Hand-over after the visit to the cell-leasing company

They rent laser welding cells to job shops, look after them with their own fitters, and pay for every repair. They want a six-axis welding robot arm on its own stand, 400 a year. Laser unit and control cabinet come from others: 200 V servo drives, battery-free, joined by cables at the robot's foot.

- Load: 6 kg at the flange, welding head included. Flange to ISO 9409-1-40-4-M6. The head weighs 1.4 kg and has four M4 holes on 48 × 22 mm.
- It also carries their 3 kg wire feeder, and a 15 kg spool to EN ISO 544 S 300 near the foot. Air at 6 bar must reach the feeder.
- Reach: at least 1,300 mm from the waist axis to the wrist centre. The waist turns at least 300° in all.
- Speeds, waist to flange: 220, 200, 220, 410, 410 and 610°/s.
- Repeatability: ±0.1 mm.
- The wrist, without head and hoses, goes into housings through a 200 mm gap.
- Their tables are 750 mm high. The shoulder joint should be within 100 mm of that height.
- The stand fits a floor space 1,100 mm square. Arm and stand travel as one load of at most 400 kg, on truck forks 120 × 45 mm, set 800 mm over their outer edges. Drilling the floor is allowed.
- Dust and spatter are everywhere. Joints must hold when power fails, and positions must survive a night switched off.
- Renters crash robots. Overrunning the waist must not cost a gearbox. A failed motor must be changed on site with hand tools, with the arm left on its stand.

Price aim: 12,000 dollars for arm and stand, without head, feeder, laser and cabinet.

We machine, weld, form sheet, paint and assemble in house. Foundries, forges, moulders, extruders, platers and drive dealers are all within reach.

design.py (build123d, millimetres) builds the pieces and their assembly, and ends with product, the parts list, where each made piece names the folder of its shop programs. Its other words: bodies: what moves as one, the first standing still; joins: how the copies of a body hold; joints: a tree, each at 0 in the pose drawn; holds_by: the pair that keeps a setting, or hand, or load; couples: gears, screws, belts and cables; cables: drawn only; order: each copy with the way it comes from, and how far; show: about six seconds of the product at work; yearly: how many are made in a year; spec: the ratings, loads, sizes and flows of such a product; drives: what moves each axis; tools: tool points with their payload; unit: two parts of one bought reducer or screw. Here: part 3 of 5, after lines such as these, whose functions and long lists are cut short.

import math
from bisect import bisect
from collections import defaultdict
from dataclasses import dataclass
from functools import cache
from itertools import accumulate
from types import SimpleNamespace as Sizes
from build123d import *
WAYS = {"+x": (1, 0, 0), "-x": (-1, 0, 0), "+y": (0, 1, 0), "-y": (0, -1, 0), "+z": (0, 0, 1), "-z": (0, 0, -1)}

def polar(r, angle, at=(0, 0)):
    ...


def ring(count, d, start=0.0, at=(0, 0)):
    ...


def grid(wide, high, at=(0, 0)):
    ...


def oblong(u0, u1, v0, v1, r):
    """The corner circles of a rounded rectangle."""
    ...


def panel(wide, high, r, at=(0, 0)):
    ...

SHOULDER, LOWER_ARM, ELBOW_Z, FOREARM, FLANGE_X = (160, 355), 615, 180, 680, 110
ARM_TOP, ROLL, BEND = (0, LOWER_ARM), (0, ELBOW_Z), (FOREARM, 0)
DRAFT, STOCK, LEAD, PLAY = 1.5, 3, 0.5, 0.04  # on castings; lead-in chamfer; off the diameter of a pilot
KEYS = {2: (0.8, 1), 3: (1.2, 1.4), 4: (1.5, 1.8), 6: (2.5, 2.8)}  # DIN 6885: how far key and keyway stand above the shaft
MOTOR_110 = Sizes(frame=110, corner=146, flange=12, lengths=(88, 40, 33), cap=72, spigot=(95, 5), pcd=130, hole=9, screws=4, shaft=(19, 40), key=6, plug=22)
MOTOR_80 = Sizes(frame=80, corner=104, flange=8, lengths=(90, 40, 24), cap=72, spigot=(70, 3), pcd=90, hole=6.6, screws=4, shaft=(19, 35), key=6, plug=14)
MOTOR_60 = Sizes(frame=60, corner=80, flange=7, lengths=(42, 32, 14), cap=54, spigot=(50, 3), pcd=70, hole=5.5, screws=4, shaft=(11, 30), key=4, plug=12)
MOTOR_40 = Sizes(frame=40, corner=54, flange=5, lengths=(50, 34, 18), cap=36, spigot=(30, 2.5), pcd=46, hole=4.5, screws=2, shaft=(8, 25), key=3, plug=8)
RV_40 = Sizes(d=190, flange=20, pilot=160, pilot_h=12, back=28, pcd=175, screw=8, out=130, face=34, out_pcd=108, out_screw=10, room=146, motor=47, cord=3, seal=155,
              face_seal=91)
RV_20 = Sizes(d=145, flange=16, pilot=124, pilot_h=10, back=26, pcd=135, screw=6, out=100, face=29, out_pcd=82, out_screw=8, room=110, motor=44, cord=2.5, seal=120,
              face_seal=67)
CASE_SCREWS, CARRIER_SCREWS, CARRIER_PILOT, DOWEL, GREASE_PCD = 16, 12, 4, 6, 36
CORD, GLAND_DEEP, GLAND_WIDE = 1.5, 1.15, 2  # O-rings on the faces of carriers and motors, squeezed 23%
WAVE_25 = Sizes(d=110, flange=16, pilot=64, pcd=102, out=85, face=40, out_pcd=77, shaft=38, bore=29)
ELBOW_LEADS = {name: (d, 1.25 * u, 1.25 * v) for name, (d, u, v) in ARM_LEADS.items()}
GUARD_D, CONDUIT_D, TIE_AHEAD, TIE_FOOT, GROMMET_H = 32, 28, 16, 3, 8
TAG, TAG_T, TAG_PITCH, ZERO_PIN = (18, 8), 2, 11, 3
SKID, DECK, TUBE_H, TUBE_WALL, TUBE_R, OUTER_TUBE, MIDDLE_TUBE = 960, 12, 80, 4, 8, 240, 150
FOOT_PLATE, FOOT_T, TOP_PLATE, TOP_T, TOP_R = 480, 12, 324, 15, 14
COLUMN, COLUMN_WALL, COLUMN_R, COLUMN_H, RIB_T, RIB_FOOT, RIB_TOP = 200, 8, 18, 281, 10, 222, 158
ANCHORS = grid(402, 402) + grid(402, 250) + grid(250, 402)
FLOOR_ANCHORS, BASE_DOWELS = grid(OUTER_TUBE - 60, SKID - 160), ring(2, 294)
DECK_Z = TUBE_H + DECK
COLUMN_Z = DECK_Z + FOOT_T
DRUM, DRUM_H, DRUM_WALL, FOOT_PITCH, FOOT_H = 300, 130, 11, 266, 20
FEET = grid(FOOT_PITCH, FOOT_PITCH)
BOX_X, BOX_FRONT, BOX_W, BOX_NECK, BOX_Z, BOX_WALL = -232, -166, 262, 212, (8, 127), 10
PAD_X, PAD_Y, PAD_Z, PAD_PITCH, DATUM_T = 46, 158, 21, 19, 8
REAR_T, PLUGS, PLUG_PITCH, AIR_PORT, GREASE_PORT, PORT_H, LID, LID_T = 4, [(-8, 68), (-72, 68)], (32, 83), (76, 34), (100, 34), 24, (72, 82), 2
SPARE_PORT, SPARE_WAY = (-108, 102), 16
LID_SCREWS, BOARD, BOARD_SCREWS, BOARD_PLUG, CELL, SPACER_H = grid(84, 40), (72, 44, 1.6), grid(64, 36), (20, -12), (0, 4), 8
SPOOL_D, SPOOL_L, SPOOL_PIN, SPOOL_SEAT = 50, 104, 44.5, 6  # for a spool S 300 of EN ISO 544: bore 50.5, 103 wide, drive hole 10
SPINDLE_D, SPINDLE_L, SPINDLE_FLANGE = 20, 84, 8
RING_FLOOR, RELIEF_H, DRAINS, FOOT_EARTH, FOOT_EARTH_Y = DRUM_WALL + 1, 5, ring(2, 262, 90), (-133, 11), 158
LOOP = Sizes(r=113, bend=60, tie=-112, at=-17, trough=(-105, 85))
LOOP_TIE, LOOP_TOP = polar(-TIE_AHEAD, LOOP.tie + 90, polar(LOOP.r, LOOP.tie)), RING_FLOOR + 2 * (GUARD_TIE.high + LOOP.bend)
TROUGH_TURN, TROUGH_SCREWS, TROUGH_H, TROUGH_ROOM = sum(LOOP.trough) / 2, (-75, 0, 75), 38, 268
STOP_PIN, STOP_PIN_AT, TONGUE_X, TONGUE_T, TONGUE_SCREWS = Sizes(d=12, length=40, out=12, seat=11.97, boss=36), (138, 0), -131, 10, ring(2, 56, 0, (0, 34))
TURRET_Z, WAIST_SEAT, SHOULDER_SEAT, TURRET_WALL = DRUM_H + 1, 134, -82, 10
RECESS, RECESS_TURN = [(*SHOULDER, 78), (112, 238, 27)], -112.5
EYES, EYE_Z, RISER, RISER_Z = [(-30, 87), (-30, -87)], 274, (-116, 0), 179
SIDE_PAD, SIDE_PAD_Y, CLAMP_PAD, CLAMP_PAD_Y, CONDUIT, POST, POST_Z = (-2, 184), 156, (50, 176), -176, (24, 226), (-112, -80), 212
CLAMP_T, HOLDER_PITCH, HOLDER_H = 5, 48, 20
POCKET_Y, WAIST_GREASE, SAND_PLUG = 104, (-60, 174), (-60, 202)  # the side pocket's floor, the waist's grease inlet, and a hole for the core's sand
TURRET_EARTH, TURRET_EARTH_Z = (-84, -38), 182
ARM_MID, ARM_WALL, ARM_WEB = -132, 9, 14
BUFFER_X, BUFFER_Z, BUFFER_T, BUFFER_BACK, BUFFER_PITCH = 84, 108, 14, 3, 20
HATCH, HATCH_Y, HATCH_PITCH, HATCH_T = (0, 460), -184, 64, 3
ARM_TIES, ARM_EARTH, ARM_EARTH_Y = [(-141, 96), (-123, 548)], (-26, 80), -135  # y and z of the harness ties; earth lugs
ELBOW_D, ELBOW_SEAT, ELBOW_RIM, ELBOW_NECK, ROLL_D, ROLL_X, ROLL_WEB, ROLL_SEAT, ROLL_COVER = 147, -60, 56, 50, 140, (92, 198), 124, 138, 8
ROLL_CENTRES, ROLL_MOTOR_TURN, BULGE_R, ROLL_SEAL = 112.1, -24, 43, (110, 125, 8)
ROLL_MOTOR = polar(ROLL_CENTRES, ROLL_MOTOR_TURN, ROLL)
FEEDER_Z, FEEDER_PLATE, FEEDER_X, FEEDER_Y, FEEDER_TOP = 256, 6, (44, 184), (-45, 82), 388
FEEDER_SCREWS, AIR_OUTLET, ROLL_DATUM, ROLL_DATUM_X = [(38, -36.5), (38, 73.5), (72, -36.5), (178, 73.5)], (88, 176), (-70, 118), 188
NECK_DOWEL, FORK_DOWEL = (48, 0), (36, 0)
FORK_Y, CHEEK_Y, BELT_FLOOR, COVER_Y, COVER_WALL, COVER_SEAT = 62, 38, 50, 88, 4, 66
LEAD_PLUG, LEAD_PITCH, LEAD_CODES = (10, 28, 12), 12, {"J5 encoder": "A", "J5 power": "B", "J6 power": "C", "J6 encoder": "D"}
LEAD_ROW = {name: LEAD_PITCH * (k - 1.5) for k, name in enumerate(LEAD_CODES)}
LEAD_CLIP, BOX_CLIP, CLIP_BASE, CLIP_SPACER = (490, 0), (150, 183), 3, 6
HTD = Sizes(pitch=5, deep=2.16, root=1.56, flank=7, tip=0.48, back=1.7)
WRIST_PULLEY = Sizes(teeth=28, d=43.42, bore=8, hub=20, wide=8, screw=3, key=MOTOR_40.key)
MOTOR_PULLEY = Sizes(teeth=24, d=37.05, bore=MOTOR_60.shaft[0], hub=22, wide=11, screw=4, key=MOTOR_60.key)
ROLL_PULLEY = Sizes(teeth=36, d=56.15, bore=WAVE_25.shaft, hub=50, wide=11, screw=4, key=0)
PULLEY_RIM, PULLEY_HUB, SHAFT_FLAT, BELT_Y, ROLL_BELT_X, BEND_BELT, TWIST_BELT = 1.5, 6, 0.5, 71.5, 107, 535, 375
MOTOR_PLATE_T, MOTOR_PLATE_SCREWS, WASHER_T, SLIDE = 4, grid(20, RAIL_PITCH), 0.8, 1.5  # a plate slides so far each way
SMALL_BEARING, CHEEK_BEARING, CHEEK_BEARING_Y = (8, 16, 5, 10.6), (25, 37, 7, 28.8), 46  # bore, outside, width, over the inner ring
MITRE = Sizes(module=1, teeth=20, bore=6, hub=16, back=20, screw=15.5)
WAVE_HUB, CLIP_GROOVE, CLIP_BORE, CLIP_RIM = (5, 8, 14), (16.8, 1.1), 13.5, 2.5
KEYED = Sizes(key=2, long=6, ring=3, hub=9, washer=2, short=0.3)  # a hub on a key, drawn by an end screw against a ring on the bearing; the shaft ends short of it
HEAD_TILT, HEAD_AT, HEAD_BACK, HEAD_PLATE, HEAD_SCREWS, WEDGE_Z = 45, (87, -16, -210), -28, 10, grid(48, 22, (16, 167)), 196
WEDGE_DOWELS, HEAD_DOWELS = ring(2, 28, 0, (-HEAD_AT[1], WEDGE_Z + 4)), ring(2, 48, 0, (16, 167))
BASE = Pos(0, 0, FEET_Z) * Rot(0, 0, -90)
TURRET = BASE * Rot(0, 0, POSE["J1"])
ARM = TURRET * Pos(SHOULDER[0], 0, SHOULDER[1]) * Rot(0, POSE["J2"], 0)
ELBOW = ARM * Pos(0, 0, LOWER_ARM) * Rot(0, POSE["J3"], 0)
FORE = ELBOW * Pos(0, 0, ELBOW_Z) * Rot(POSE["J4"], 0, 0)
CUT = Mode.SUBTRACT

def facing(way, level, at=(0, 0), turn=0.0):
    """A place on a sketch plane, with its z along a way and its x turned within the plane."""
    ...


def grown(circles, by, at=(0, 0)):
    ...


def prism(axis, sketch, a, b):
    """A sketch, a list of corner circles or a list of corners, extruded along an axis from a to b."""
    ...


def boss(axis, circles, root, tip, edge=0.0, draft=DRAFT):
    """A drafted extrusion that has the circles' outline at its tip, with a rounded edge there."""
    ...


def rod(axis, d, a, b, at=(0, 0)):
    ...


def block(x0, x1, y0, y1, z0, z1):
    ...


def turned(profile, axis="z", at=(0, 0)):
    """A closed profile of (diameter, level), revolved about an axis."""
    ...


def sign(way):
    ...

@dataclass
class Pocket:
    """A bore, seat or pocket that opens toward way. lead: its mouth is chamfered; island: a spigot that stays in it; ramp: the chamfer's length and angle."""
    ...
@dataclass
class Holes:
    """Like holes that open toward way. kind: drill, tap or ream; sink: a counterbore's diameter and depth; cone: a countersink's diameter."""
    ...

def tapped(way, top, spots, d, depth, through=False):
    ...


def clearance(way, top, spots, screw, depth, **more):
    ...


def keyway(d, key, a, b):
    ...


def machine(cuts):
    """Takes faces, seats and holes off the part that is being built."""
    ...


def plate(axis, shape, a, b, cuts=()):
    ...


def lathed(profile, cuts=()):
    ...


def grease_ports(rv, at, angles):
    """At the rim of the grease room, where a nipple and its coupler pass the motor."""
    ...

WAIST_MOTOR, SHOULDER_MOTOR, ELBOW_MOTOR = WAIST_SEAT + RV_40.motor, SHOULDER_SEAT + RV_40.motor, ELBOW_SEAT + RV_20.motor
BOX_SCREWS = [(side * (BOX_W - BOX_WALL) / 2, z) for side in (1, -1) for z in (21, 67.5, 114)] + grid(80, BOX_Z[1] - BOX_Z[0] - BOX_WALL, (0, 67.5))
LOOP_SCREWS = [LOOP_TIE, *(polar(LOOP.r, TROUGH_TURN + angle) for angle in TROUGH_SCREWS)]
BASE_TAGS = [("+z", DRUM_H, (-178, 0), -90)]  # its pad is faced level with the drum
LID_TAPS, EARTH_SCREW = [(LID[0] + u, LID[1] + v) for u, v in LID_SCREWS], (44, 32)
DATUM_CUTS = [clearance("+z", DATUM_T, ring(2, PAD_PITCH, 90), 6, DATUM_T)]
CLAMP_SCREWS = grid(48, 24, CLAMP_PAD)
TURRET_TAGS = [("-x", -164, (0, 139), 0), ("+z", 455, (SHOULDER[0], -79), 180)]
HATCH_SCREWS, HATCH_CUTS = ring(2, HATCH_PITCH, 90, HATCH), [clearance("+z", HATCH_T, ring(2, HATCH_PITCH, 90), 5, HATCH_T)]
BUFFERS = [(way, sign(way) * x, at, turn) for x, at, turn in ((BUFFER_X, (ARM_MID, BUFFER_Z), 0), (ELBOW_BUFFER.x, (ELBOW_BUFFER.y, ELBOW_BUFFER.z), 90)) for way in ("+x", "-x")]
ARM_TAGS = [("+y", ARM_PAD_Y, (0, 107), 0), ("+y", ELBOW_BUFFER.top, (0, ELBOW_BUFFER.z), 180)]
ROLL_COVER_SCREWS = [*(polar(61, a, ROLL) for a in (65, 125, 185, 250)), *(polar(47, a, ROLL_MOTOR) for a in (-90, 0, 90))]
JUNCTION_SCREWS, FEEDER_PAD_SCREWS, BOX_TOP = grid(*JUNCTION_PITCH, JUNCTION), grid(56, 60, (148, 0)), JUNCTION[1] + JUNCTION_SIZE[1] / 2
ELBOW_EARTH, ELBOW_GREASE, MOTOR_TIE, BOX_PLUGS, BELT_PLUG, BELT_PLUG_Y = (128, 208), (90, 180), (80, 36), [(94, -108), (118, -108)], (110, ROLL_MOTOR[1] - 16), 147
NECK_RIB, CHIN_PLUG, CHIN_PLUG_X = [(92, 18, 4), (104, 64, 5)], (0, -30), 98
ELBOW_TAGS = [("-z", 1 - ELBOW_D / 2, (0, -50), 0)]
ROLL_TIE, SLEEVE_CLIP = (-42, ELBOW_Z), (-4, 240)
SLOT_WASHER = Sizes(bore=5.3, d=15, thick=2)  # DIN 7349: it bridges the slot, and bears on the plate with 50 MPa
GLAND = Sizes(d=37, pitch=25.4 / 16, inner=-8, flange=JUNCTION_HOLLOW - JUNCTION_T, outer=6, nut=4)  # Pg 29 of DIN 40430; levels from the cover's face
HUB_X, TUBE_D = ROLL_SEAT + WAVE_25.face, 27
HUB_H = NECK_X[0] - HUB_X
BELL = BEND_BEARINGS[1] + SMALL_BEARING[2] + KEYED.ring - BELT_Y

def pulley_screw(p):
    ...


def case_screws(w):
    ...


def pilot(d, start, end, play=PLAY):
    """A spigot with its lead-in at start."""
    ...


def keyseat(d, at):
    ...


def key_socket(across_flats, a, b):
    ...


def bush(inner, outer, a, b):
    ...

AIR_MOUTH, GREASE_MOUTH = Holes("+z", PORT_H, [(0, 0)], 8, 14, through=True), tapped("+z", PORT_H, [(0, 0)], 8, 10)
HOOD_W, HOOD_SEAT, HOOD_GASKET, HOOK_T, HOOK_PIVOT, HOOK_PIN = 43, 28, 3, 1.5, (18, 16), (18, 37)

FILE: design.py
def make_socket_gasket():
    return plate("z", panel(42, 72, 5), HOOD_SEAT - HOOD_GASKET, HOOD_SEAT, [Pocket("+z", HOOD_SEAT, 0, panel(35, 65, 2))])


def make_plug_hood():
    with BuildPart() as hood:
        add(prism("x", [(-36.5, HOOD_SEAT), (36.5, HOOD_SEAT), (36.5, 50), (27, 98), (-27, 98), (-36.5, 84)], -HOOD_W / 2, HOOD_W / 2))
        fillet(hood.edges().filter_by(lambda e: e.center().Z > HOOD_SEAT + 1 and abs(e.center().X) > 1), 4)
        add([Rot(0, 0, turn) * rod("x", 5, -HOOD_W / 2 - 3, HOOD_W / 2 + 3, HOOK_PIN) for turn in (0, 180)])
        add(rod("z", 16, 90, 98), mode=CUT)
    return hood.part


def make_plug_gland():
    with BuildPart() as gland:
        add([key_socket(27, 98, 104), rod("z", 22, 104, 109), key_socket(25, 109, 117), rod("z", 21, 117, 122)])
        add(rod("z", 16, 98, 122), mode=CUT)
    return gland.part


def make_socket_hook():
    """A lever's steel cheek turns on the housing, and hooks over the hood's pin."""
    shape = [(*HOOK_PIVOT, 5), (31, 23, 4), (31, 32, 4), (*HOOK_PIN, 5), (18, 26.5, -4)]
    return plate("x", shape, -HOOK_T / 2, HOOK_T / 2, [Holes("+x", HOOK_T / 2, [at], d, HOOK_T, through=True) for at, d in ((HOOK_PIN, 5), (HOOK_PIVOT, 3))])


def make_socket_lever():
    with BuildPart() as lever:
        add(prism("x", [(32, 22, 3), (42, 34, 4), (42, 46, 4), (32, 34, 3)], -25, 25))
        add(block(-HOOD_W / 2 - HOOK_T, HOOD_W / 2 + HOOK_T, 0, 38, 0, 60), mode=CUT)
    return lever.part


def make_blanking_plug():
    return lathed([(0, -REAR_T), (SPARE_WAY + 0.3, -REAR_T), (SPARE_WAY + 0.3, 0), (22, 0), (22, 6), (19, 8), (0, 8)])


def plug_nose(code):
    """The cut corner keys it. Its slot takes the socket's rib, which has another place in each coding."""
    z = 2 * "ABCD".index(code) - 3
    return [(-4, -5), (4, -5), (4, 3), (2, 5), (-4, 5), (-4, z + 0.7), (-2.5, z + 0.7), (-2.5, z - 0.7), (-4, z - 0.7)]


def lead_socket(code):
    """The supply's half of an in-line pair, along y from the mating face; its lead leaves the far end"""
    wide, long, high = LEAD_PLUG
    with BuildPart() as socket:
        add(prism("y", panel(wide, high, 1.5), -4, long / 2))
        add(prism("y", plug_nose(code), -4, 4), mode=CUT)
    return socket.part


def lead_plug(code):
    wide, long, high = LEAD_PLUG
    with BuildPart() as plug:
        add([prism("y", panel(wide, high, 1.5), -long / 2, -4), prism("y", plug_nose(code), -4, 4), block(-2, 2, -9, 2, high / 2, high / 2 + 1.5)])
    return plug.part


def lead_clip(spots):
    wide, _, high = LEAD_PLUG
    half = 2 * LEAD_PITCH + 1
    ear = max(half, spots[0][0] + 5.5)
    with BuildPart() as clip:
        add([prism("z", oblong(-ear, ear, -13, 9, 3), 0, CLIP_BASE), block(-half, half, -2, 6, CLIP_BASE, CLIP_BASE + high)])
        add([prism("y", panel(wide, high + 0.2, 1.5, (x, CLIP_BASE + high / 2 + 0.1)), -2, 6) for x in LEAD_ROW.values()], mode=CUT)
        machine([clearance("+z", CLIP_BASE, spots, 4, CLIP_BASE, cone=9)])
    return clip.part


def make_earth_lug():
    with BuildPart() as lug:
        add([prism("z", [(0, 0, 4.5), (9, 0, 2.5)], 0, 0.8), rod("x", 5, 8, 16, (0, 2.6))])
        add(rod("z", 4.3, 0, 1), mode=CUT)
    return lug.part


def make_lock_washer():
    return bush(4.3, 8, 0, 0.5)


def make_earth_nut():
    return plate("z", ring(6, 8.08), 0, 3.2, [Holes("+z", 3.2, [(0, 0)], 4, 3.2, through=True)])


def lead_holes(leads, a, b):
    return [Holes("+z", b, [(u, v)], d, b - a, through=True) for d, u, v in leads.values()]


def grommet(d, leads):
    """It is slit, and seals and grips each lead in a hole of its own."""
    return plate("z", [(0, 0, (d + 0.3) / 2)], 0, GROMMET_H, lead_holes(leads, 0, GROMMET_H))


def make_harness_gland():
    """Its insert grips each lead. Its flange lies inside the cover and its nut outside, so the cover slides back along the leads"""
    g = GLAND
    with BuildPart() as gland:
        add(turned([(0, g.inner), (44, g.inner), (44, g.flange), (g.d, g.flange), (g.d, g.outer - 1), (g.d - 2, g.outer), (0, g.outer)]))
        machine(lead_holes(ELBOW_LEADS, g.inner, g.outer))
        mirror(about=Plane.XZ, mode=Mode.REPLACE)  # the leads run in against its z
    return gland.part


def make_gland_nut():
    return plate("z", ring(6, 47), 0, GLAND.nut, [Holes("+z", GLAND.nut, [(0, 0)], GLAND.d, GLAND.nut, through=True)])


# ---------------------------------------------------------------- bought: servo motors, shaft along z from the flange, plugs toward x
def motor_screws(m):
    return ring(m.screws, m.pcd, 45)


def motor_can(m, a, b):
    """A length of a motor's frame, with channels at the corners for its screws."""
    can = prism("z", panel(m.frame - 1, m.frame - 1, m.frame * 0.24), a, b)
    return can.cut(*(prism("z", [(u, v, m.hole * 0.9), (1.3 * u, 1.3 * v, m.hole * 0.9 + m.pcd * 0.1)], a, b) for u, v in ring(4, m.pcd, 45)))


def motor_plug(m):
    """Where the power lead leaves a motor."""
    return m.frame / 2 + 2.2 * m.plug * (m.frame > 100) + m.plug / 2, 0, -m.lengths[0] - m.lengths[1] / 2 + 1.2 * m.plug


def motor_heads(m):
    """Where the screws of brake and encoder show."""
    if m is MOTOR_110:
        return [facing("-z", -sum(m.lengths[:2]), at) for at in ring(4, 84, 45) + ring(4, 108, 30)]
    cap = [facing("-z", -sum(m.lengths), at) for at in ring(4, m.cap - 12, 45)] * (m is not MOTOR_40)
    return cap + [facing("+y", (m.frame - 1) / 2, at) for at in ring(2, 24, 0, (0, -68))] * (m is MOTOR_60)


def servo_stator(m):
    with BuildPart() as stator:
        add(prism("z", panel(m.frame, m.frame, 2), -m.flange, 0) & rod("z", m.corner, -m.flange, 0))
        add([motor_can(m, -m.lengths[0], -m.flange), turned([(0, m.spigot[1]), *pilot(m.spigot[0], m.spigot[1], 0), (0, 0)])])
        add([rod("z", m.frame / 2 + 1, -m.lengths[0], -m.flange), rod("z", m.shaft[0] + 0.06, -m.flange, m.spigot[1])], mode=CUT)
        machine([Holes("+z", 0, motor_screws(m), m.hole, m.flange, through=True)])
    return stator.part


def servo_brake(m):
    front, back = -m.lengths[0], -sum(m.lengths[:2])
    x, _, z = motor_plug(m)
    with BuildPart() as brake:
        add(motor_can(m, back, front))
        add([rod("x", m.plug * 0.9, m.frame / 2 - 3, x, (0, (front + back) / 2)), rod("z", m.plug, (front + back - 1.1 * m.plug) / 2, z, (x, 0))])
        if m.frame > 100:
            add([rod("x", m.plug + 6, a, a + 10, (0, (front + back) / 2)) for a in (58, 76)])
        add([rod("z", m.frame * 0.7 + 1, front - 10, front - 5), rod("z", m.shaft[0] + 0.06, back, front)], mode=CUT)
    return brake.part


def servo_encoder(m):
    front, back = -sum(m.lengths[:2]), -sum(m.lengths)
    with BuildPart() as encoder:
        add(boss("z", panel(m.cap, m.cap, m.cap * 0.37) if m is MOTOR_60 else [(0, 0, m.cap / 2)], front, back, 2))
        add(rod("x", m.plug * 0.8, m.cap / 2 - 3, m.cap / 2 + m.plug, (0, (front + back) / 2)))
        add(rod("z", m.cap * 0.6 + 1, front - 8, front), mode=CUT)
    return encoder.part


def rotor_cuts(m):
    d, length = m.shaft
    return [tapped("+z", length, [(0, 0)], 6, 16)] if d > 12 else []


def servo_rotor(m):
    """Shaft, magnets, brake disc and code disc; the shaft has its key."""
    (d, length), brake, code = m.shaft, -m.lengths[0], -sum(m.lengths[:2])
    with BuildPart() as rotor:
        add([rod("z", d - 0.02, code - 5, length), rod("z", m.frame / 2, brake + 0.2, -m.flange - 0.2), rod("z", m.frame * 0.7, brake - 9.5, brake - 5.5), rod("z", m.cap * 0.6, code - 6, code - 4)])
        add(block(0, d / 2 + KEYS[m.key][0], -m.key / 2, m.key / 2, 10, length - 3))
        machine(rotor_cuts(m))
    return rotor.part


# ---------------------------------------------------------------- bought: reducers, output along z
def rv_race(rv, play=0.0):
    return [(rv.out + play, -rv.pilot_h), (rv.out + play, 0), (rv.out + 12 + play, 2), (rv.out + 12 + play, rv.flange - 4), (rv.out + play, rv.flange - 2), (rv.out + play, rv.flange + 7)]


def rv_case(rv):
    low, high = (-rv.pilot_h / 2 + side * rv.cord * 0.7 for side in (-1, 1))
    groove = [(rv.seal, low), (rv.seal, high), (rv.pilot - PLAY, high), (rv.pilot - PLAY, 0)]
    return lathed([*pilot(rv.pilot, -rv.pilot_h, low), *groove, (rv.d, 0), (rv.d, rv.flange), (rv.pilot - 1, rv.flange), (rv.pilot - 1, rv.flange + 7), *rv_race(rv, 0.1)[::-1]],
                  [clearance("+z", rv.flange, ring(CASE_SCREWS, rv.pcd), rv.screw, rv.flange)])


def carrier_cuts(rv):
    return [tapped("+z", rv.face, ring(CARRIER_SCREWS, rv.out_pcd, 15), rv.out_screw, 19), Holes("+z", rv.face, [(rv.out_pcd / 2, 0)], DOWEL, 8)]


def rv_carrier(rv):
    room = rv.out_pcd - rv.out_screw - 8
    crank_gear = room / 2 - 12
    with BuildPart() as carrier:
        add(turned([(34, -rv.back), (rv.out, -rv.back), *rv_race(rv)[1:-1], *pilot(rv.out, rv.face, rv.flange)[::-1], (room, rv.face), (room, rv.face - 14), (34, rv.face - 14)]))
        add([rod("z", crank_gear, rv.face - 14, rv.face - 5, at) for at in ring(2, 21.4 + crank_gear, 90)])
        machine(carrier_cuts(rv))
    return carrier.part


def rv_input_gear(rv):
    with BuildPart() as gear:
        add(turned([(19, 7 - rv.motor), (32, 7 - rv.motor), (32, 0), (18, 7), (18, rv.face - 15), (21, rv.face - 14), (21, rv.face - 4), (11, rv.face - 4), (11, rv.face - 10),
                    (6.6, rv.face - 10), (6.6, shaft_end(rv)), (19, shaft_end(rv))]))
        add(block(0, 12.3, -3, 3, 7 - rv.motor, shaft_end(rv)), mode=CUT)
    return gear.part


def shaft_end(rv):
    return (MOTOR_110 if rv is RV_40 else MOTOR_80).shaft[1] - rv.motor


ROLL_OUTPUT_CUTS = [tapped("+z", WAVE_25.face, ring(12, WAVE_25.out_pcd, 15), 4, 7)]
MITRE_CUTS = [tapped("+x", MITRE.hub / 2, [(0, MITRE.screw)], 3, 6, True)]


def make_roll_reducer_case():
    w = WAVE_25
    return lathed([(w.shaft + 0.1, -12), *pilot(w.pilot, -12, 0), (w.d, 0), (w.d, w.flange), (92, w.flange), (92, 28), (72.1, 28), (72.1, 26), (80.1, 22), (72.1, 18), (72.1, 14),
                   (w.shaft + 0.1, 14)], [clearance("+z", w.flange, ring(12, w.pcd), 4, w.flange)])


def make_roll_reducer_output():
    w = WAVE_25
    return lathed([(62.2, 15), (72, 15), (72, 18), (80, 22), (72, 26), (72, 29), *pilot(w.out, w.face, 29)[::-1], (w.shaft + 0.1, w.face), (w.shaft + 0.1, 27), (62.2, 27)], ROLL_OUTPUT_CUTS)


def make_roll_reducer_shaft():
    w, rear = WAVE_25, ROLL_BELT_X - ROLL_PULLEY.wide / 2 - ROLL_SEAT
    with BuildPart() as shaft:
        add(turned([(w.bore, rear), (w.shaft - 0.02, rear), (w.shaft - 0.02, 14.2), (62, 14.2), (62, 26.8), (w.shaft - 0.02, 26.8), (w.shaft - 0.02, 38), (w.bore, 38)]))
        add(block(w.shaft / 2 - SHAFT_FLAT, w.shaft, -9, 9, rear, -14), mode=CUT)
    return shaft.part


WAVE_SEAT = 14


def wave_case(w):
    with BuildPart() as case:
        add(turned([(w.bore, 0), (w.d - PLAY, 0), (w.d - PLAY, w.case - 1), (w.d - 2, w.case), (w.out + 0.06, w.case), (w.out + 0.06, 22), (w.out + 3.06, 20.5), (w.out + 0.06, 19),
                    (w.out + 0.06, 16), (w.bore, 16)]))
        add([prism("z", [(u, v, 3), (1.1 * u, 1.1 * v, 3)], WAVE_SEAT, w.case) for u, v in case_screws(w)], mode=CUT)
        machine([clearance("+z", WAVE_SEAT, case_screws(w), 3, WAVE_SEAT)])
    return case.part


def wave_cuts(w):
    return [tapped("+z", w.face, w.taps, w.tap, 2 * w.tap + 0.5, True), Holes("+z", w.face, w.dowels, 4, 5)]


def wave_output(w):
    """The flexspline's cup on the inner ring of the crossed roller bearing."""
    return lathed([(40, 7), (41.5, 7), (41.5, 17), (w.out - PLAY, 17), (w.out - PLAY, 19), (w.out + 3, 20.5), *pilot(w.out, w.face, 22)[::-1], (20, w.face), (20, w.face - 3),
                   (0, w.face - 3), (0, 17), (40, 17)], wave_cuts(w))


def wave_generator():
    start, step, end = WAVE_HUB
    with BuildPart() as generator:
        add(turned([(8, start), (17, start), (17, step), (39.8, step), (39.8, end), (8, end)]))
        add(keyway(8, KEYED.key, start, end), mode=CUT)
    return generator.part


def make_mitre_gear():
    """Straight bevel teeth that run toward the apex at z = 0."""
    m, pitch = MITRE.module, MITRE.module * MITRE.teeth / 2
    cone, slant, pressure = pitch * math.sqrt(2), math.sqrt(0.5), math.radians(20)
    involute = lambda angle: math.tan(angle) - angle
    flank = []
    for high in (-1.25 * m, -0.6 * m, 0, 0.5 * m, m):
        half = (math.pi * m / 4 - 0.05) / cone + involute(pressure) - involute(math.acos(min(cone * math.cos(pressure) / (cone + high), 1)))
        flank.append(((pitch + high * slant) / (pitch - high * slant), math.degrees(half * (cone + high) / (pitch + high * slant))))
    teeth = [(r, 360 * k / MITRE.teeth + a) for k in range(MITRE.teeth) for r, a in [(r, -a) for r, a in flank] + flank[::-1]]
    with BuildPart() as gear:
        add(Solid.make_loft([Wire.make_polygon([(*polar(r * z, a), z) for r, a in teeth]) for z in (6, 12)], ruled=True))
        add(turned([(0, 8), (12, 8), (15.6, 6.2), (21.8, 9.1), (17.6, 11.2), (0, 11.2)]), mode=Mode.INTERSECT)
        add(rod("z", MITRE.hub, 11, MITRE.back))
        add([rod("z", MITRE.bore, 0, MITRE.back), keyway(MITRE.bore, KEYED.key, 0, MITRE.back)], mode=CUT)
        machine(MITRE_CUTS)
    return gear.part


def belt(first, second, centres, wide):
    wheels = [(0, 0, first.d / 2), (centres, 0, second.d / 2)]
    with BuildPart() as band:
        add(prism("z", grown(wheels, HTD.back), -wide / 2, wide / 2))
        add(prism("z", wheels, -wide / 2, wide / 2), mode=CUT)
    return band.part


# ---------------------------------------------------------------- bought: spool hub, along z from the bracket
SPOOL_END, BRAKE_END = SPOOL_SEAT + SPOOL_L, SPINDLE_L + 4


def make_spool_brake():
    """The sleeve that the hub turns on. It holds the spring and friction disc"""
    return lathed([(SPINDLE_D, SPINDLE_FLANGE), (38, SPINDLE_FLANGE), (38, 12), (28, 12), (28, 66), (38, 66), (38, BRAKE_END), (9, BRAKE_END), (9, SPINDLE_L + 1), (SPINDLE_D, SPINDLE_L + 1)])


def make_spool_hub():
    with BuildPart() as hub:
        add([prism("z", [(0, 0, 36), (SPOOL_PIN, 0, 7)], 1, SPOOL_SEAT), rod("z", SPOOL_D, 1, SPOOL_END), rod("z", 9.5, 1, SPOOL_SEAT + 14, (SPOOL_PIN, 0))])
        add(turned([(0, 1), (44, 1), (44, 12), (28.2, 12), (28.2, 66), (40, 66), (40, SPOOL_END), (0, SPOOL_END)]), mode=CUT)
    return hub.part


def make_spindle_cap():
    """The hand nut, screwed into the hub's mouth."""
    with BuildPart() as cap:
        add(turned([(34, SPOOL_END - 12), (40, SPOOL_END - 12), (40, SPOOL_END), (66, SPOOL_END), (66, SPOOL_END + 7), (52, SPOOL_END + 11), (0, SPOOL_END + 11), (0, SPOOL_END + 7), (34, SPOOL_END + 7)]))
        add([rod("z", 14, SPOOL_END, SPOOL_END + 11, at) for at in ring(8, 73)], mode=CUT)
    return cap.part


# ---------------------------------------------------------------- bought: wire feeder and laser head
FEEDER_FOOT = FEEDER_Z + FEEDER_PLATE
FEEDER_CUTS, WIRE = [tapped("-z", FEEDER_FOOT, FEEDER_SCREWS, 5, 6, True)], (58, 322)
FEED_ROLLS, FEEDER_INLET, FEEDER_AIR = (115, WIRE[1]), (-28, 284), (66, 288)
HOOD_SCREWS = [*(facing("+y", FEEDER_Y[1], at) for at in grid(126, 60, (114, 314))), *(facing("+z", FEEDER_TOP, at) for at in ring(2, 126, 0, (114, 18)))]
HEAD_CUTS, WOBBLE_PLUG, EYEPIECE = [tapped("-x", HEAD_BACK, HEAD_SCREWS, 4, 8), Holes("-x", HEAD_BACK, HEAD_DOWELS, 4, 6)], (14, 30), (0, 205)
FIBRE_Z, FIBRE_BEND, FIBRE_TURN = 346, 62, -118  # the fibre leaves its boot in one half circle: height, radius, and its way round the beam


def feeder_section(grow=0.0):
    return grown(oblong(*FEEDER_Y, FEEDER_FOOT - 10, FEEDER_TOP, 6), grow)


def make_feeder_frame():
    x0, x1 = FEEDER_X
    with BuildPart() as frame:
        add([prism("x", feeder_section(-1.5), a, a + 3) for a in (x0, x1 - 3)])
        add(block(x0, x1, 28, 31, FEEDER_FOOT, FEEDER_TOP - 1.5))
        split(bisect_by=Plane.XY.offset(FEEDER_FOOT))
        add([prism("z", oblong(x0 - 12, x1 + 7, *FEEDER_Y, 3), FEEDER_FOOT, FEEDER_FOOT + 6), rod("x", 14, x1 - 2, x1 + 14, FEEDER_AIR)])
        add([rod("x", 12, x0, x1, WIRE), rod("x", 14, x0, x0 + 3, FEEDER_INLET), rod("y", 20, 28, 31, FEED_ROLLS)], mode=CUT)
        add([rod("x", 5, x1 - 3, x1, FEEDER_AIR), rod("x", 8, x1, x1 + 14, FEEDER_AIR)], mode=CUT)  # the air inlet, for 8 mm tube
        machine(FEEDER_CUTS)
    return frame.part


def make_feeder_hood():
    with BuildPart() as hood:
        add(prism("x", feeder_section(), *FEEDER_X))
        add([prism("x", feeder_section(-1.5), *FEEDER_X), make_feeder_window()], mode=CUT)
        split(bisect_by=Plane.XY.offset(FEEDER_FOOT + 6))
    return hood.part


def make_feeder_window():
    return plate("y", oblong(78, 146, 298, 360, 3), FEEDER_Y[0], FEEDER_Y[0] + 1.5)

def make_feeder_hinge():
    x0, x1 = FEEDER_X
    with BuildPart() as hinge:
        add([block(x0 + 2, x1 - 2, -8, 6, FEEDER_TOP, FEEDER_TOP + 1), rod("x", 4, x0 + 2, x1 - 2, (-1, FEEDER_TOP + 2.5))])
        add([prism("z", panel(20, 14, 3, (x, -14)), FEEDER_TOP, FEEDER_TOP + 4) for x in (x0 + 20, x1 - 20)])
    return hinge.part


def make_feeder_drive():
    """Gear motor, feed rolls and wire guides."""
    x0, x1 = FEEDER_X
    with BuildPart() as drive:
        add([block(70, 160, 31, 48, 285, 360), rod("x", 12, x0 - 6, x1, WIRE), turned([(0, x1), (26, x1), (26, x1 + 3), (16, x1 + 3), (14, x1 + 9), (0, x1 + 9)], "x", WIRE)])
        add([rod("y", 30, 48, 66, at) for at in grid(44, 31, FEED_ROLLS)])
        add([rod("y", 20, 28, 31, FEED_ROLLS), prism("y", panel(60, 60, 8, FEED_ROLLS), 4, 28), rod("y", 52, -38, 4, FEED_ROLLS)])
        add(rod("x", 5, x0 - 6, x1 + 9, WIRE), mode=CUT)
    return drive.part


def make_head_body():
    with BuildPart() as head:
        add(prism("y", [(HEAD_BACK, 100), (-15, 84), (-15, 68), (14, 68), (14, 120), (22, 120), (46, 146), (46, 150), (18, 150), (18, 208), (HEAD_BACK, 208)], -15, 15))
        add(prism("z", [(HEAD_BACK, 15), (30, 15), (30, 30), (20, 46), (HEAD_BACK, 46)], 126, 207))
        add([rod("y", 27, 44, 56, (2, 140)), rod("x", 42, 16, 46, EYEPIECE), rod("z", 28, 206, 244), rod("z", 20, 244, 258), rod("z", 16, 258, 332), rod("z", 13, 206, 218, WOBBLE_PLUG)])
        add([prism("z", [(30, 0, 19), (10, 0, 15)], 160, 174), block(16, 42, -14, 14, 149, 190), block(12, 18, -12, 12, 86, 94), block(12, 16, -10, 10, 102, 118)])
        add([rod("y", 9, 44, 51, (-8, z)) for z in (166, 192)])
        add(rod("z", 10, 68, 332), mode=CUT)  # the beam's way
        machine(HEAD_CUTS)
    return head.part


def make_head_nozzle():
    return lathed([(6, 0), (13, 0), (17, 4), (21, 46), (17, 47), (17, 50), (21, 51), (21, 60), (18, 61), (18, 68), (10, 68)])


def make_head_cap():
    return plate("x", [(*EYEPIECE, 17.5)], 46, 50)


def on_fibre(angle):
    """A place on the fibre's bend, with z along it."""
    return Pos(0, 0, FIBRE_Z) * Rot(0, 0, FIBRE_TURN) * Pos(FIBRE_BEND, 0, 0) * Rot(0, angle, 0) * Pos(-FIBRE_BEND, 0, 0)


def make_fibre_boot():
    """Its ribs limit the bend."""
    with BuildPart() as boot:
        with BuildSketch(Plane(on_fibre(0))):
            Circle(5)
            Circle(3.5, mode=CUT)
        revolve(axis=Axis((*polar(FIBRE_BEND, FIBRE_TURN), FIBRE_Z), (*polar(1, FIBRE_TURN + 90), 0)), revolution_arc=42)
        add(turned([(7, 332), (17, 332), (17, FIBRE_Z), (7, FIBRE_Z)]))
        add([on_fibre(angle) * turned([(8, 0), (14, 0), (14, 3), (8, 3)]) for angle in range(3, 40, 6)])
    return boot.part


def make_wobble_plug():
    with BuildPart() as plug:
        add(turned([(0, 218), (13, 218), (13, 244), (8, 262), (0, 262)], "z", WOBBLE_PLUG))
    return plug.part


# ---------------------------------------------------------------- where each copy goes, in the order of assembly
# All screws but the earth screws go in with thread locker, which also seals those that open into a grease room; air fittings take thread sealant.
# The wrist's flanges and the covers are bedded in liquid gasket, and its ball bearings are sealed.
# Roll hub, bend reducer and tool flange take their dowels on the bench, over an anvil, so that no pressing force goes through a bearing.
# The main harness is laid in the turret first, and each tie and slit grommet is closed round it at its own step; its ends go through the castings plug by plug.
PLACES, BODIES, JOINS = defaultdict(list), defaultdict(list), []
FLIP = Rot(180, 0, 0)


def along(place, way="+z"):
    return [round(v, 6) for v in (place * Pos(*WAYS[way])).position - place.position]


def copy(piece, link, place):
    PLACES[piece].append(place)
    BODIES[link].append(f"{piece}-{len(PLACES[piece])}")
    return BODIES[link][-1]


def put(names, place, way="+z", travel=60):
    return {"put": names, "from": along(place, way), "travel": travel}


def fit(piece, link, place, way="+z", travel=60, **joins):
    """The step that brings one copy in along one of its own axes; press=, weld= or snap= name what it is joined to."""
    name = copy(piece, link, place)
    JOINS.extend([name, other, how] for how, others in joins.items() for other in others)
    return put([name], place, way, travel)


def whole(parts, link, place, way="+z", spots=None):
    return put([copy(part, link, place * spot) for part in parts for spot in (spots or {}).get(part, [Pos()])], place, way)


def last(piece):
    return [f"{piece}-{len(PLACES[piece])}"]


def screws(piece, link, frame, way, level, spots):
    names = [copy(piece, link, frame * facing(way, level, at)) for at in spots]
    return put(names, frame, way, int(piece.rpartition("x")[2]) + 4)


def side_screws(piece, link, frame, way, level, spots, lift):
    """Screws under an overhang: each is brought in from the side, then along its axis."""
    places = [frame * facing(way, level, (u, v), math.degrees(math.atan2(v, u))) for u, v in spots]
    return [{"put": [copy(piece, link, place)], "path": [[lift * v for v in along(place)], [200 * v for v in along(place, "+x")]]} for place in places]


def aside(name, steps, place, way="+z", travel=80):
    return [{"group": name, "steps": steps}, put(["@" + name], place, way, travel)]


def motor(m, link, rotor, place):
    parts = [copy(f"Motor {m.frame} {part}", link, place) for part in ("stator", "brake", "encoder")]
    heads = [copy(f"Motor {m.frame} screw head", link, place * spot) for spot in motor_heads(m)]
    return put([*parts, *heads, copy(f"Motor {m.frame} rotor", rotor, place)], place, "-z")


def set_pulley(piece, p, link, place, way):
    """The set screw bears on the motor's key, or on the hollow shaft's flat."""
    seat = p.bore / 2 + (KEYS[p.key][0] if p.key else -SHAFT_FLAT)
    return [fit(piece, link, place, way, 30), screws(f"Set screw M{p.screw}x5", link, place, "+x", seat + 5, pulley_screw(p).spots)]


def shaft_key(link, place, d, level):
    return fit("Key", link, place * Pos(keyseat(d, 0).floor, 0, level), "+x", 6)


def keyed_hub(piece, link, place, seat):
    """A hub that begins at seat, on its key between a spacer ring and an end screw."""
    end = seat + KEYED.hub
    return [fit("Spacer ring", link, place * Pos(0, 0, seat - KEYED.ring), travel=20), shaft_key(link, place, 8, (seat + end) / 2), fit(piece, link, place, travel=20),
            fit("End washer", link, place * Pos(0, 0, end), travel=10), screws("Countersunk screw M3x8", link, place, "+z", end + KEYED.washer, [(0, 0)])]


def dowels(piece, link, frame, way, level, spots, into):
    """They are pressed in until their lower ends stand at level."""
    return [fit(piece, link, frame * facing(way, level, at), travel=25, press=last(into)) for at in spots]


def zero_tags(link, frame, tags):
    places = [frame * facing(*tag) for tag in tags]
    return [step for place in places for step in (fit("Zero tag", link, place, travel=15), screws("Button screw M3x6", link, place, "+z", TAG_T, ring(2, TAG_PITCH)))]


def main_drive(joint, rv, m, housing, driven, seat, output, turn, grease=()):
    """A cycloidal reducer and its motor, into the casting that carries them."""
    size, face = f"Reducer {rv.d}", seat * Pos(0, 0, -rv.motor) * Rot(0, 0, turn)
    unit = [put([copy(size + " case", housing, seat), copy(size + " carrier", driven, output)], seat),
            fit(f"O ring {rv.seal}", housing, seat * Pos(0, 0, -rv.pilot_h / 2), "-z", 30),
            fit("Dowel 6x16", driven, output * Pos(rv.out_pcd / 2, 0, rv.face - 8), travel=20, press=last(size + " carrier"))]
    servo = [motor(m, housing, joint + " rotor", face), fit(f"O ring {m.spigot[0]}", housing, face * Pos(0, 0, GLAND_DEEP / 2)),
             fit(size + " input gear", joint + " rotor", seat * Rot(0, 0, turn)), screws(f"Screw M6x{rv.face + 11}", joint + " rotor", seat, "+z", rv.face - 10, [(0, 0)])]
    return [*aside(joint + " reducer", unit, seat), screws(f"Painted screw M{rv.screw}x{35 if rv is RV_40 else 30}", housing, seat, "+z", rv.flange, ring(CASE_SCREWS, rv.pcd)),
            *(screws("Painted plug M6x6", housing, seat, "-z", -rv.motor, [at]) for at in grease_ports(rv, (0, 0), grease)), *aside(joint + " motor", servo, seat, "-z", 260),
            screws(f"Screw M{rv.screw}x{25 if rv is RV_40 else 20}", housing, face, "-z", -m.flange, motor_screws(m))]


def carrier_seal(rv, link, output):
    return fit(f"O ring {rv.face_seal}", link, output * Pos(0, 0, rv.face + GLAND_DEEP / 2), "-z", 40)


def carrier_screws(rv, link, output, plugs=ring(2, GREASE_PCD)):
    seat = rv.face + ARM_WEB
    return [screws(f"Painted screw M{rv.out_screw}x30", link, output, "+z", seat, ring(CARRIER_SCREWS, rv.out_pcd, 15)), screws("Grease plug M8x8", link, output, "+z", seat + 2, plugs)]


def cartridge(housing, shaft, link, spinning, place, bearings):
    """A shaft with its two bearings, into its housing behind a spiral ring."""
    steps = [fit(shaft, spinning, place[1])]
    for level, way in zip(bearings, ("-z", "+z")):
        rings = [copy("Bearing 688 inner ring", spinning, place[0] * Pos(0, 0, level)), copy("Bearing 688 outer ring", link, place[0] * Pos(0, 0, level))]
        JOINS.append([rings[0], *last(shaft), "press"])
        steps.append(put(rings, place[0], way, 40))
    return [fit(housing, link, place[0]), *aside(shaft.lower(), steps, place[0]),
            fit("Circlip", link, place[0] * Pos(0, 0, bearings[1] + SMALL_BEARING[2]), travel=30, snap=last(housing))]


def mitre_gear(link, place):
    return [shaft_key(link, place, MITRE.bore, MITRE.screw), fit("Mitre gear", link, place, "-z", 20),
            screws("Set screw M3x4", link, place, "+x", MITRE.bore / 2 + KEYS[KEYED.key][0] + 4, [(0, MITRE.screw)])]


def wave_unit(name, w, fixed, driven, spinning, seat, output, turn):
    generator = keyed_hub(name + " wave generator", spinning, seat * turn, WAVE_HUB[0])
    unit = [put([copy(name + " reducer case", fixed, seat), copy(name + " reducer output", driven, output)], seat, travel=30),
            *dowels("Dowel 4x10", driven, output, "+z", w.face - 5, w.dowels, name + " reducer output")]
    return generator + (aside(name.lower() + " unit", unit, seat, travel=30) if w.dowels else unit)


def belt_drive(name, joint, driven, way, at, turn, place):
    """A wrist motor on its plate, with its outlets toward the other motor; its belt; and the pulley on the bend axis."""
    face = FORE * facing(way, sign(way) * BELT_FLOOR, at, turn)
    servo = [fit("Motor plate", "forearm", face), motor(MOTOR_40, "forearm", joint + " rotor", face), screws("Screw M4x10", "forearm", face, "-z", -MOTOR_40.flange, motor_screws(MOTOR_40)),
             *set_pulley("Wrist pulley", WRIST_PULLEY, joint + " rotor", face * Pos(0, 0, BELT_Y - BELT_FLOOR) * FLIP, "-z")]
    washers = [copy("Washer", "forearm", face * Pos(*spot, MOTOR_PLATE_T)) for spot in MOTOR_PLATE_SCREWS]
    return [*aside(joint + " motor", servo, face, travel=120), put(washers, face), screws("Screw M4x12", "forearm", face, "+z", MOTOR_PLATE_T + WASHER_T, MOTOR_PLATE_SCREWS),
            fit(name + " belt", "forearm", FORE * facing(way, sign(way) * BELT_Y, at), travel=30), *keyed_hub("Input pulley", driven, place * Pos(0, 0, BELT_Y), BELL)]


def earthing(link, place, turns):
    """A toothed washer, and a lug for each wire."""
    return [fit("Lock washer", link, place, travel=15), *(fit("Earth lug", link, place * Pos(0, 0, 0.5 + 0.8 * k) * Rot(0, 0, turn), travel=15) for k, turn in enumerate(turns))]


def earth_point(link, place, *turns):
    return [*earthing(link, place, turns), screws("Earth screw M4x10", link, place, "+z", 0.5 + 0.8 * len(turns), [(0, 0)])]


def tie(piece, link, place):
    return [fit(piece, link, place, travel=125), screws("Countersunk screw M4x10", link, place, "+z", TIE_FOOT, [(0, 0)])]


def loop_guide(link, frame, way, level):
    place = frame * facing(way, level, turn=TROUGH_TURN)
    return [fit("Harness trough", link, place, travel=125), screws("Countersunk screw M4x10", link, frame, way, level + sign(way) * TIE_FOOT, LOOP_SCREWS[1:]),
            *tie("Guard tie", link, frame * facing(way, level, LOOP_TIE, LOOP.tie + 90))]


def lead_pair(name):
    """The socket and the plug of a lead's coding."""
    return [f"{half} {LEAD_CODES[name]}".removesuffix(" A") for half in ("Lead connector", "Lead plug")]


def lead_connectors(clip, screw, spots, link, place):
    steps = [fit(clip, link, place), screws(screw, link, place, "+z", CLIP_BASE, spots)]
    for name, x in LEAD_ROW.items():
        steps.append(whole(lead_pair(name), link, place * Pos(x, 0, CLIP_BASE + LEAD_PLUG[2] / 2)))
        JOINS.append([*last(lead_pair(name)[0]), *last(clip), "snap"])
    return steps


def stand():
    """Fillet welds, by MIG."""
    tubes = [("Outer tube", (OUTER_TUBE - SKID) / 2), ("Middle tube", 0), ("Outer tube", (SKID - OUTER_TUBE) / 2)]
    skid = [fit("Skid deck", "base", Pos(0, 0, TUBE_H)), *(fit(tube, "base", Pos(x, 0, TUBE_H / 2), "-z", weld=["Skid deck-1"]) for tube, x in tubes)]
    pedestal = [fit("Foot plate", "base", Pos(0, 0, DECK_Z)), fit("Column", "base", Pos(0, 0, COLUMN_Z + COLUMN_H / 2), weld=["Foot plate-1"]),
                *(fit("Rib", "base", Rot(0, 0, 90 * k) * facing("-y", 0, (COLUMN / 2, COLUMN_Z)), "+x", weld=["Foot plate-1", "Column-1"]) for k in range(4)),
                fit("Top plate", "base", BASE * Pos(0, 0, -TOP_T), weld=["Column-1", *(f"Rib-{k + 1}" for k in range(4))])]
    return [*aside("skid", skid, Pos()), *aside("pedestal", pedestal, Pos()), screws("Black screw M12x25", "base", Pos(), "+z", COLUMN_Z, ANCHORS),
            *dowels("Dowel 10x20", "base", BASE, "+z", -10, BASE_DOWELS, "Top plate")]


def waist():
    output = BASE * facing("-z", WAIST_SEAT)
    tongue, (outlet, spare) = BASE * Pos(TONGUE_X, 0, 0), ring(2, GREASE_PCD)
    base = [fit("Base", "base", BASE), carrier_seal(RV_40, "base", output), *loop_guide("base", BASE, "+z", RING_FLOOR),
            {"put": [copy("Stop tongue", "base", tongue)], "path": [[0, 0, 30], [12 * v for v in along(BASE, "+x")], [0, 0, 100]]},
            screws("Screw M12x30", "base", tongue, "-x", -TONGUE_T, TONGUE_SCREWS), *zero_tags("base", BASE, BASE_TAGS),
            screws("Screw M5x8", "base", BASE, "+y", FOOT_EARTH_Y, [FOOT_EARTH])]
    steps = [fit("Turret", "turret", TURRET), *dowels("Stop pin", "turret", TURRET, "-z", TURRET_Z + STOP_PIN.length - STOP_PIN.out, [STOP_PIN_AT], "Turret"),
             *loop_guide("turret", TURRET, "-z", LOOP_TOP), screws("Painted plug M10x10", "turret", TURRET, "+y", POCKET_Y + 1, [WAIST_GREASE, SAND_PLUG]),
             fit("Harness grommet", "turret", TURRET * facing("+z", RISER_Z, RISER, 90), press=["Turret-1"]),
             fit("Grommet", "turret", TURRET * facing("+y", SHOULDER_MOTOR - 5, RECESS[1][:2]), press=["Turret-1"]),
             *earth_point("turret", TURRET * facing("+z", TURRET_EARTH_Z, TURRET_EARTH), 95, 160), *zero_tags("turret", TURRET, TURRET_TAGS),
             *main_drive("J1", RV_40, MOTOR_110, "turret", "base", TURRET * facing("-z", WAIST_SEAT), output, 180),
             *aside("base casting", base, BASE, "-z"), *carrier_screws(RV_40, "base", output, [spare]),
             fit("Grease outlet", "base", output * Pos(*outlet, RV_40.face + ARM_WEB + 2))]
    return [*aside("waist", steps, BASE), *side_screws("Black screw M14x35", "base", BASE, "+z", FOOT_H, FEET, 90),
            *(fit("Lifting eye", "turret", TURRET * Pos(*at, EYE_Z), travel=25) for at in EYES)]


REAR = BASE * Pos(BOX_X, 0, 0)
LID_PLACE = REAR * facing("-x", -REAR_T, LID)
# The robot has pins for power and sockets for the encoders, and each connector its coding: neither hood goes on the other's housing.
CONNECTORS = {"male insert, coding A": ("Socket housing", "Socket gasket", "Plug hood", "Plug gland", "Socket hook", "Socket lever"),
              "female insert, coding B": ("Signal housing", "Signal gasket", "Signal hood", "Signal gland", "Signal hook", "Signal lever")}
CONNECTOR_LOOKS = [("#8d8f92 paint", 180), ("black rubber", 3), ("#8d8f92 paint", 230), ("nickel", 50), ("zinc steel", 4), ("#2a2c48 plastic", 8)]
LEVERS = [Rot(0, 0, turn) for turn in (0, 180)]
HOOKS = [lever * Pos(side * (HOOD_W + HOOK_T) / 2, 0, 0) for lever in LEVERS for side in (1, -1)]


def connector_box():
    under = LID_T - SPACER_H - BOARD[2]
    lid = [fit("Battery lid", "base", LID_PLACE), *(fit("Spacer", "base", LID_PLACE * facing("-z", LID_T, at), "-z", 12, press=["Battery lid-1"]) for at in BOARD_SCREWS),
           fit("Battery board", "base", LID_PLACE * facing("-z", LID_T - SPACER_H)), screws("Screw M3x6", "base", LID_PLACE, "-z", under, BOARD_SCREWS)]
    earth = REAR * facing("+x", 0, EARTH_SCREW)
    steps = [fit("Connector plate", "base", REAR), screws("Earth stud M4x12", "base", REAR, "-x", -REAR_T, [EARTH_SCREW]), *earthing("base", earth, (175, 120)),
             fit("Earth nut", "base", earth * Pos(0, 0, 2.1), travel=15), fit("Blanking plug", "base", REAR * facing("-x", -REAR_T, SPARE_PORT), press=["Connector plate-1"])]
    for port, at in (("Grease port", GREASE_PORT), ("Air port", AIR_PORT)):
        place = REAR * facing("-x", -REAR_T, at)
        steps += [fit(port, "base", place), fit("Port nut", "base", REAR * facing("+x", 0, at, 30), travel=20), fit("Tube nut", "base", REAR * facing("+x", 9, at), travel=20)]
        if at == GREASE_PORT:
            steps.append(screws("Grease plug M8x8", "base", place, "+z", PORT_H, GREASE_MOUTH.spots))
        steps.append(fit("Port cap", "base", place, press=last(port)))
    steps = [*aside("connector plate", steps, REAR, "-x"), screws("Screw M5x12", "base", REAR, "-x", -REAR_T, BOX_SCREWS),
             *aside("battery lid", lid, LID_PLACE), screws("Screw M4x6", "base", LID_PLACE, "+z", LID_T, LID_SCREWS)]
    for at, (housing, *hood, hook, lever) in zip(PLUGS, CONNECTORS.values()):
        place = REAR * facing("-x", -REAR_T, at)
        steps += [fit(housing, "base", place), screws("Screw M4x10", "base", place, "+z", 5, grid(*PLUG_PITCH)),
                  whole([*hood, hook, lever], "base", place, spots={hook: HOOKS, lever: LEVERS})]
    return steps


def shoulder():
    output, clamp = ARM * facing("-y", SHOULDER_SEAT), TURRET * Pos(0, CLAMP_PAD_Y, 0)
    holder = clamp * facing("-y", -CLAMP_T, CONDUIT, 90)
    arm = [fit("Lower arm", "lower arm", ARM), carrier_seal(RV_40, "lower arm", output), carrier_seal(RV_20, "lower arm", ARM * facing("-y", ELBOW_SEAT, ARM_TOP)),
           *earth_point("lower arm", ARM * facing("-y", ARM_EARTH_Y, ARM_EARTH), 120, 70), *zero_tags("lower arm", ARM, ARM_TAGS)]
    for piece, (y, z), turn in zip(("Harness tie", "Bundle tie"), ARM_TIES, (90, -90)):
        arm += tie(piece, "lower arm", ARM * facing("-y", y, (0, z), turn))
    for pad in (ARM * facing(*buffer) for buffer in BUFFERS):
        arm += [fit("Buffer", "lower arm", pad), screws("Countersunk screw M4x10", "lower arm", pad, "+z", BUFFER_BACK, ring(2, BUFFER_PITCH, 90))]
    return [*main_drive("J2", RV_40, MOTOR_110, "turret", "lower arm", TURRET * facing("-y", SHOULDER_SEAT, SHOULDER), output, RECESS_TURN, [RECESS_TURN + 180]),
            *aside("lower arm", arm, ARM, "-y"), *carrier_screws(RV_40, "lower arm", output),
            fit("Arm hatch", "lower arm", ARM * facing("-y", HATCH_Y, HATCH)), screws("Screw M5x12", "lower arm", ARM, "-y", HATCH_Y - HATCH_T, HATCH_SCREWS),
            fit("Clamp plate", "turret", clamp, "-y"), screws("Screw M6x12", "turret", clamp, "-y", -CLAMP_T, CLAMP_SCREWS),
            fit("Conduit holder", "turret", holder), screws("Screw M5x10", "turret", holder, "+z", 5, ring(2, HOLDER_PITCH)),
            fit("Cable clip", "turret", TURRET * facing("+z", POST_Z, POST, 180)), screws("Screw M6x12", "turret", TURRET, "+z", POST_Z + 2, [POST])]


ROLL_MOTOR_PLACE = ELBOW * facing("+x", ROLL_X[0] - ROLL_COVER, ROLL_MOTOR, -90)


def elbow():
    output, seat, hub = ARM * facing("-y", ELBOW_SEAT, ARM_TOP), ELBOW * facing("+x", ROLL_SEAT, ROLL), FORE * facing("+x", HUB_X)
    cover, datum = ELBOW * Pos(ROLL_X[0], 0, 0), ELBOW * facing("+x", ROLL_DATUM_X, ROLL_DATUM)
    unit = [put([copy("Roll reducer case", "elbow", seat), copy("Roll reducer output", "forearm", FORE * facing("+x", ROLL_SEAT)), copy("Roll reducer shaft", "J4 input", seat)], seat),
            *set_pulley("Roll pulley", ROLL_PULLEY, "J4 input", ELBOW * facing("+x", ROLL_BELT_X, ROLL), "-z")]
    servo = [fit("Roll motor plate", "elbow", cover), motor(MOTOR_60, "elbow", "J4 rotor", ROLL_MOTOR_PLACE),
             screws("Screw M5x14", "elbow", ROLL_MOTOR_PLACE, "-z", -MOTOR_60.flange, motor_screws(MOTOR_60)),
             *set_pulley("Motor pulley", MOTOR_PULLEY, "J4 rotor", ELBOW * facing("-x", ROLL_BELT_X, ROLL_MOTOR, -90), "-z"),
             fit("Roll belt", "elbow", ELBOW * facing("+x", ROLL_BELT_X, ROLL, ROLL_MOTOR_TURN), travel=30)]
    pinned = [fit("Roll hub", "forearm", hub), fit("Dowel 4x10", "forearm", hub * Pos(*NECK_DOWEL, HUB_H - 5), travel=15, press=["Roll hub-1"])]
    wiring = [fit("Air grommet", "elbow", cover * facing("-x", 0, AIR_OUTLET), travel=15, press=["Roll motor plate-1"]),
              *tie("Lead tie", "elbow", cover * facing("-x", -ROLL_COVER, ROLL_TIE)),
              *tie("Lead clamp", "elbow", ELBOW * facing("+y", ELBOW_NECK, MOTOR_TIE, 90)), fit("Sleeve clip", "elbow", cover * facing("-x", -ROLL_COVER, SLEEVE_CLIP, -90)),
              screws("Screw M6x8", "elbow", cover, "-x", -ROLL_COVER - 2, [SLEEVE_CLIP])]
    steps = [fit("Elbow housing", "elbow", ELBOW), *aside("J4 reducer", unit, seat, travel=110), screws("Screw M4x25", "elbow", seat, "+z", WAVE_25.flange, ring(12, WAVE_25.pcd)),
             *aside("roll hub", pinned, hub), screws("Screw M4x16", "forearm", hub, "+z", HUB_H - 12, ring(12, WAVE_25.out_pcd, 15)),
             fit("Lip seal", "elbow", ELBOW * facing("+x", ROLL_X[1] - ROLL_SEAL[2], ROLL), press=["Elbow housing-1"]),
             fit("Cable tube", "forearm", hub * Pos(0, 0, HUB_H + 3), travel=130, press=["Roll hub-1"]),
             fit("Air inlet", "elbow", ELBOW * facing("-x", ROLL_WEB, AIR_OUTLET)),
             *aside("J4 motor", servo, cover, "-x", 30), put([copy("Slot washer", "elbow", cover * facing("-x", -ROLL_COVER, at)) for at in ROLL_COVER_SCREWS[4:]], cover, "-x", 10),
             screws("Painted screw M5x20", "elbow", cover, "-x", -ROLL_COVER - SLOT_WASHER.thick, ROLL_COVER_SCREWS[4:]),
             fit("Roll cover", "elbow", cover, "-x", 30), screws("Painted screw M5x20", "elbow", cover, "-x", -ROLL_COVER, ROLL_COVER_SCREWS[:4]),
             screws("Painted plug M6x6", "elbow", ELBOW, "+y", BELT_PLUG_Y, [BELT_PLUG]), screws("Painted screw M6x8", "elbow", ELBOW, "+z", BOX_TOP, BOX_PLUGS),
             screws("Black plug M10x10", "elbow", ELBOW, "+x", CHIN_PLUG_X + 1, [CHIN_PLUG]),
             *main_drive("J3", RV_20, MOTOR_80, "elbow", "lower arm", ELBOW * facing("-y", ELBOW_SEAT), output, 0, ELBOW_GREASE), *zero_tags("elbow", ELBOW, ELBOW_TAGS),
             *wiring, whole(("Air outlet", "Release collar"), "elbow", ELBOW * facing("+x", ROLL_X[1], AIR_OUTLET)), fit("Datum block", "elbow", datum),
             screws("Screw M6x20", "elbow", datum, "+z", DATUM_T, DATUM_CUTS[0].spots)]
    return [*aside("elbow", steps, ELBOW, "+y"), *carrier_screws(RV_20, "lower arm", output)]
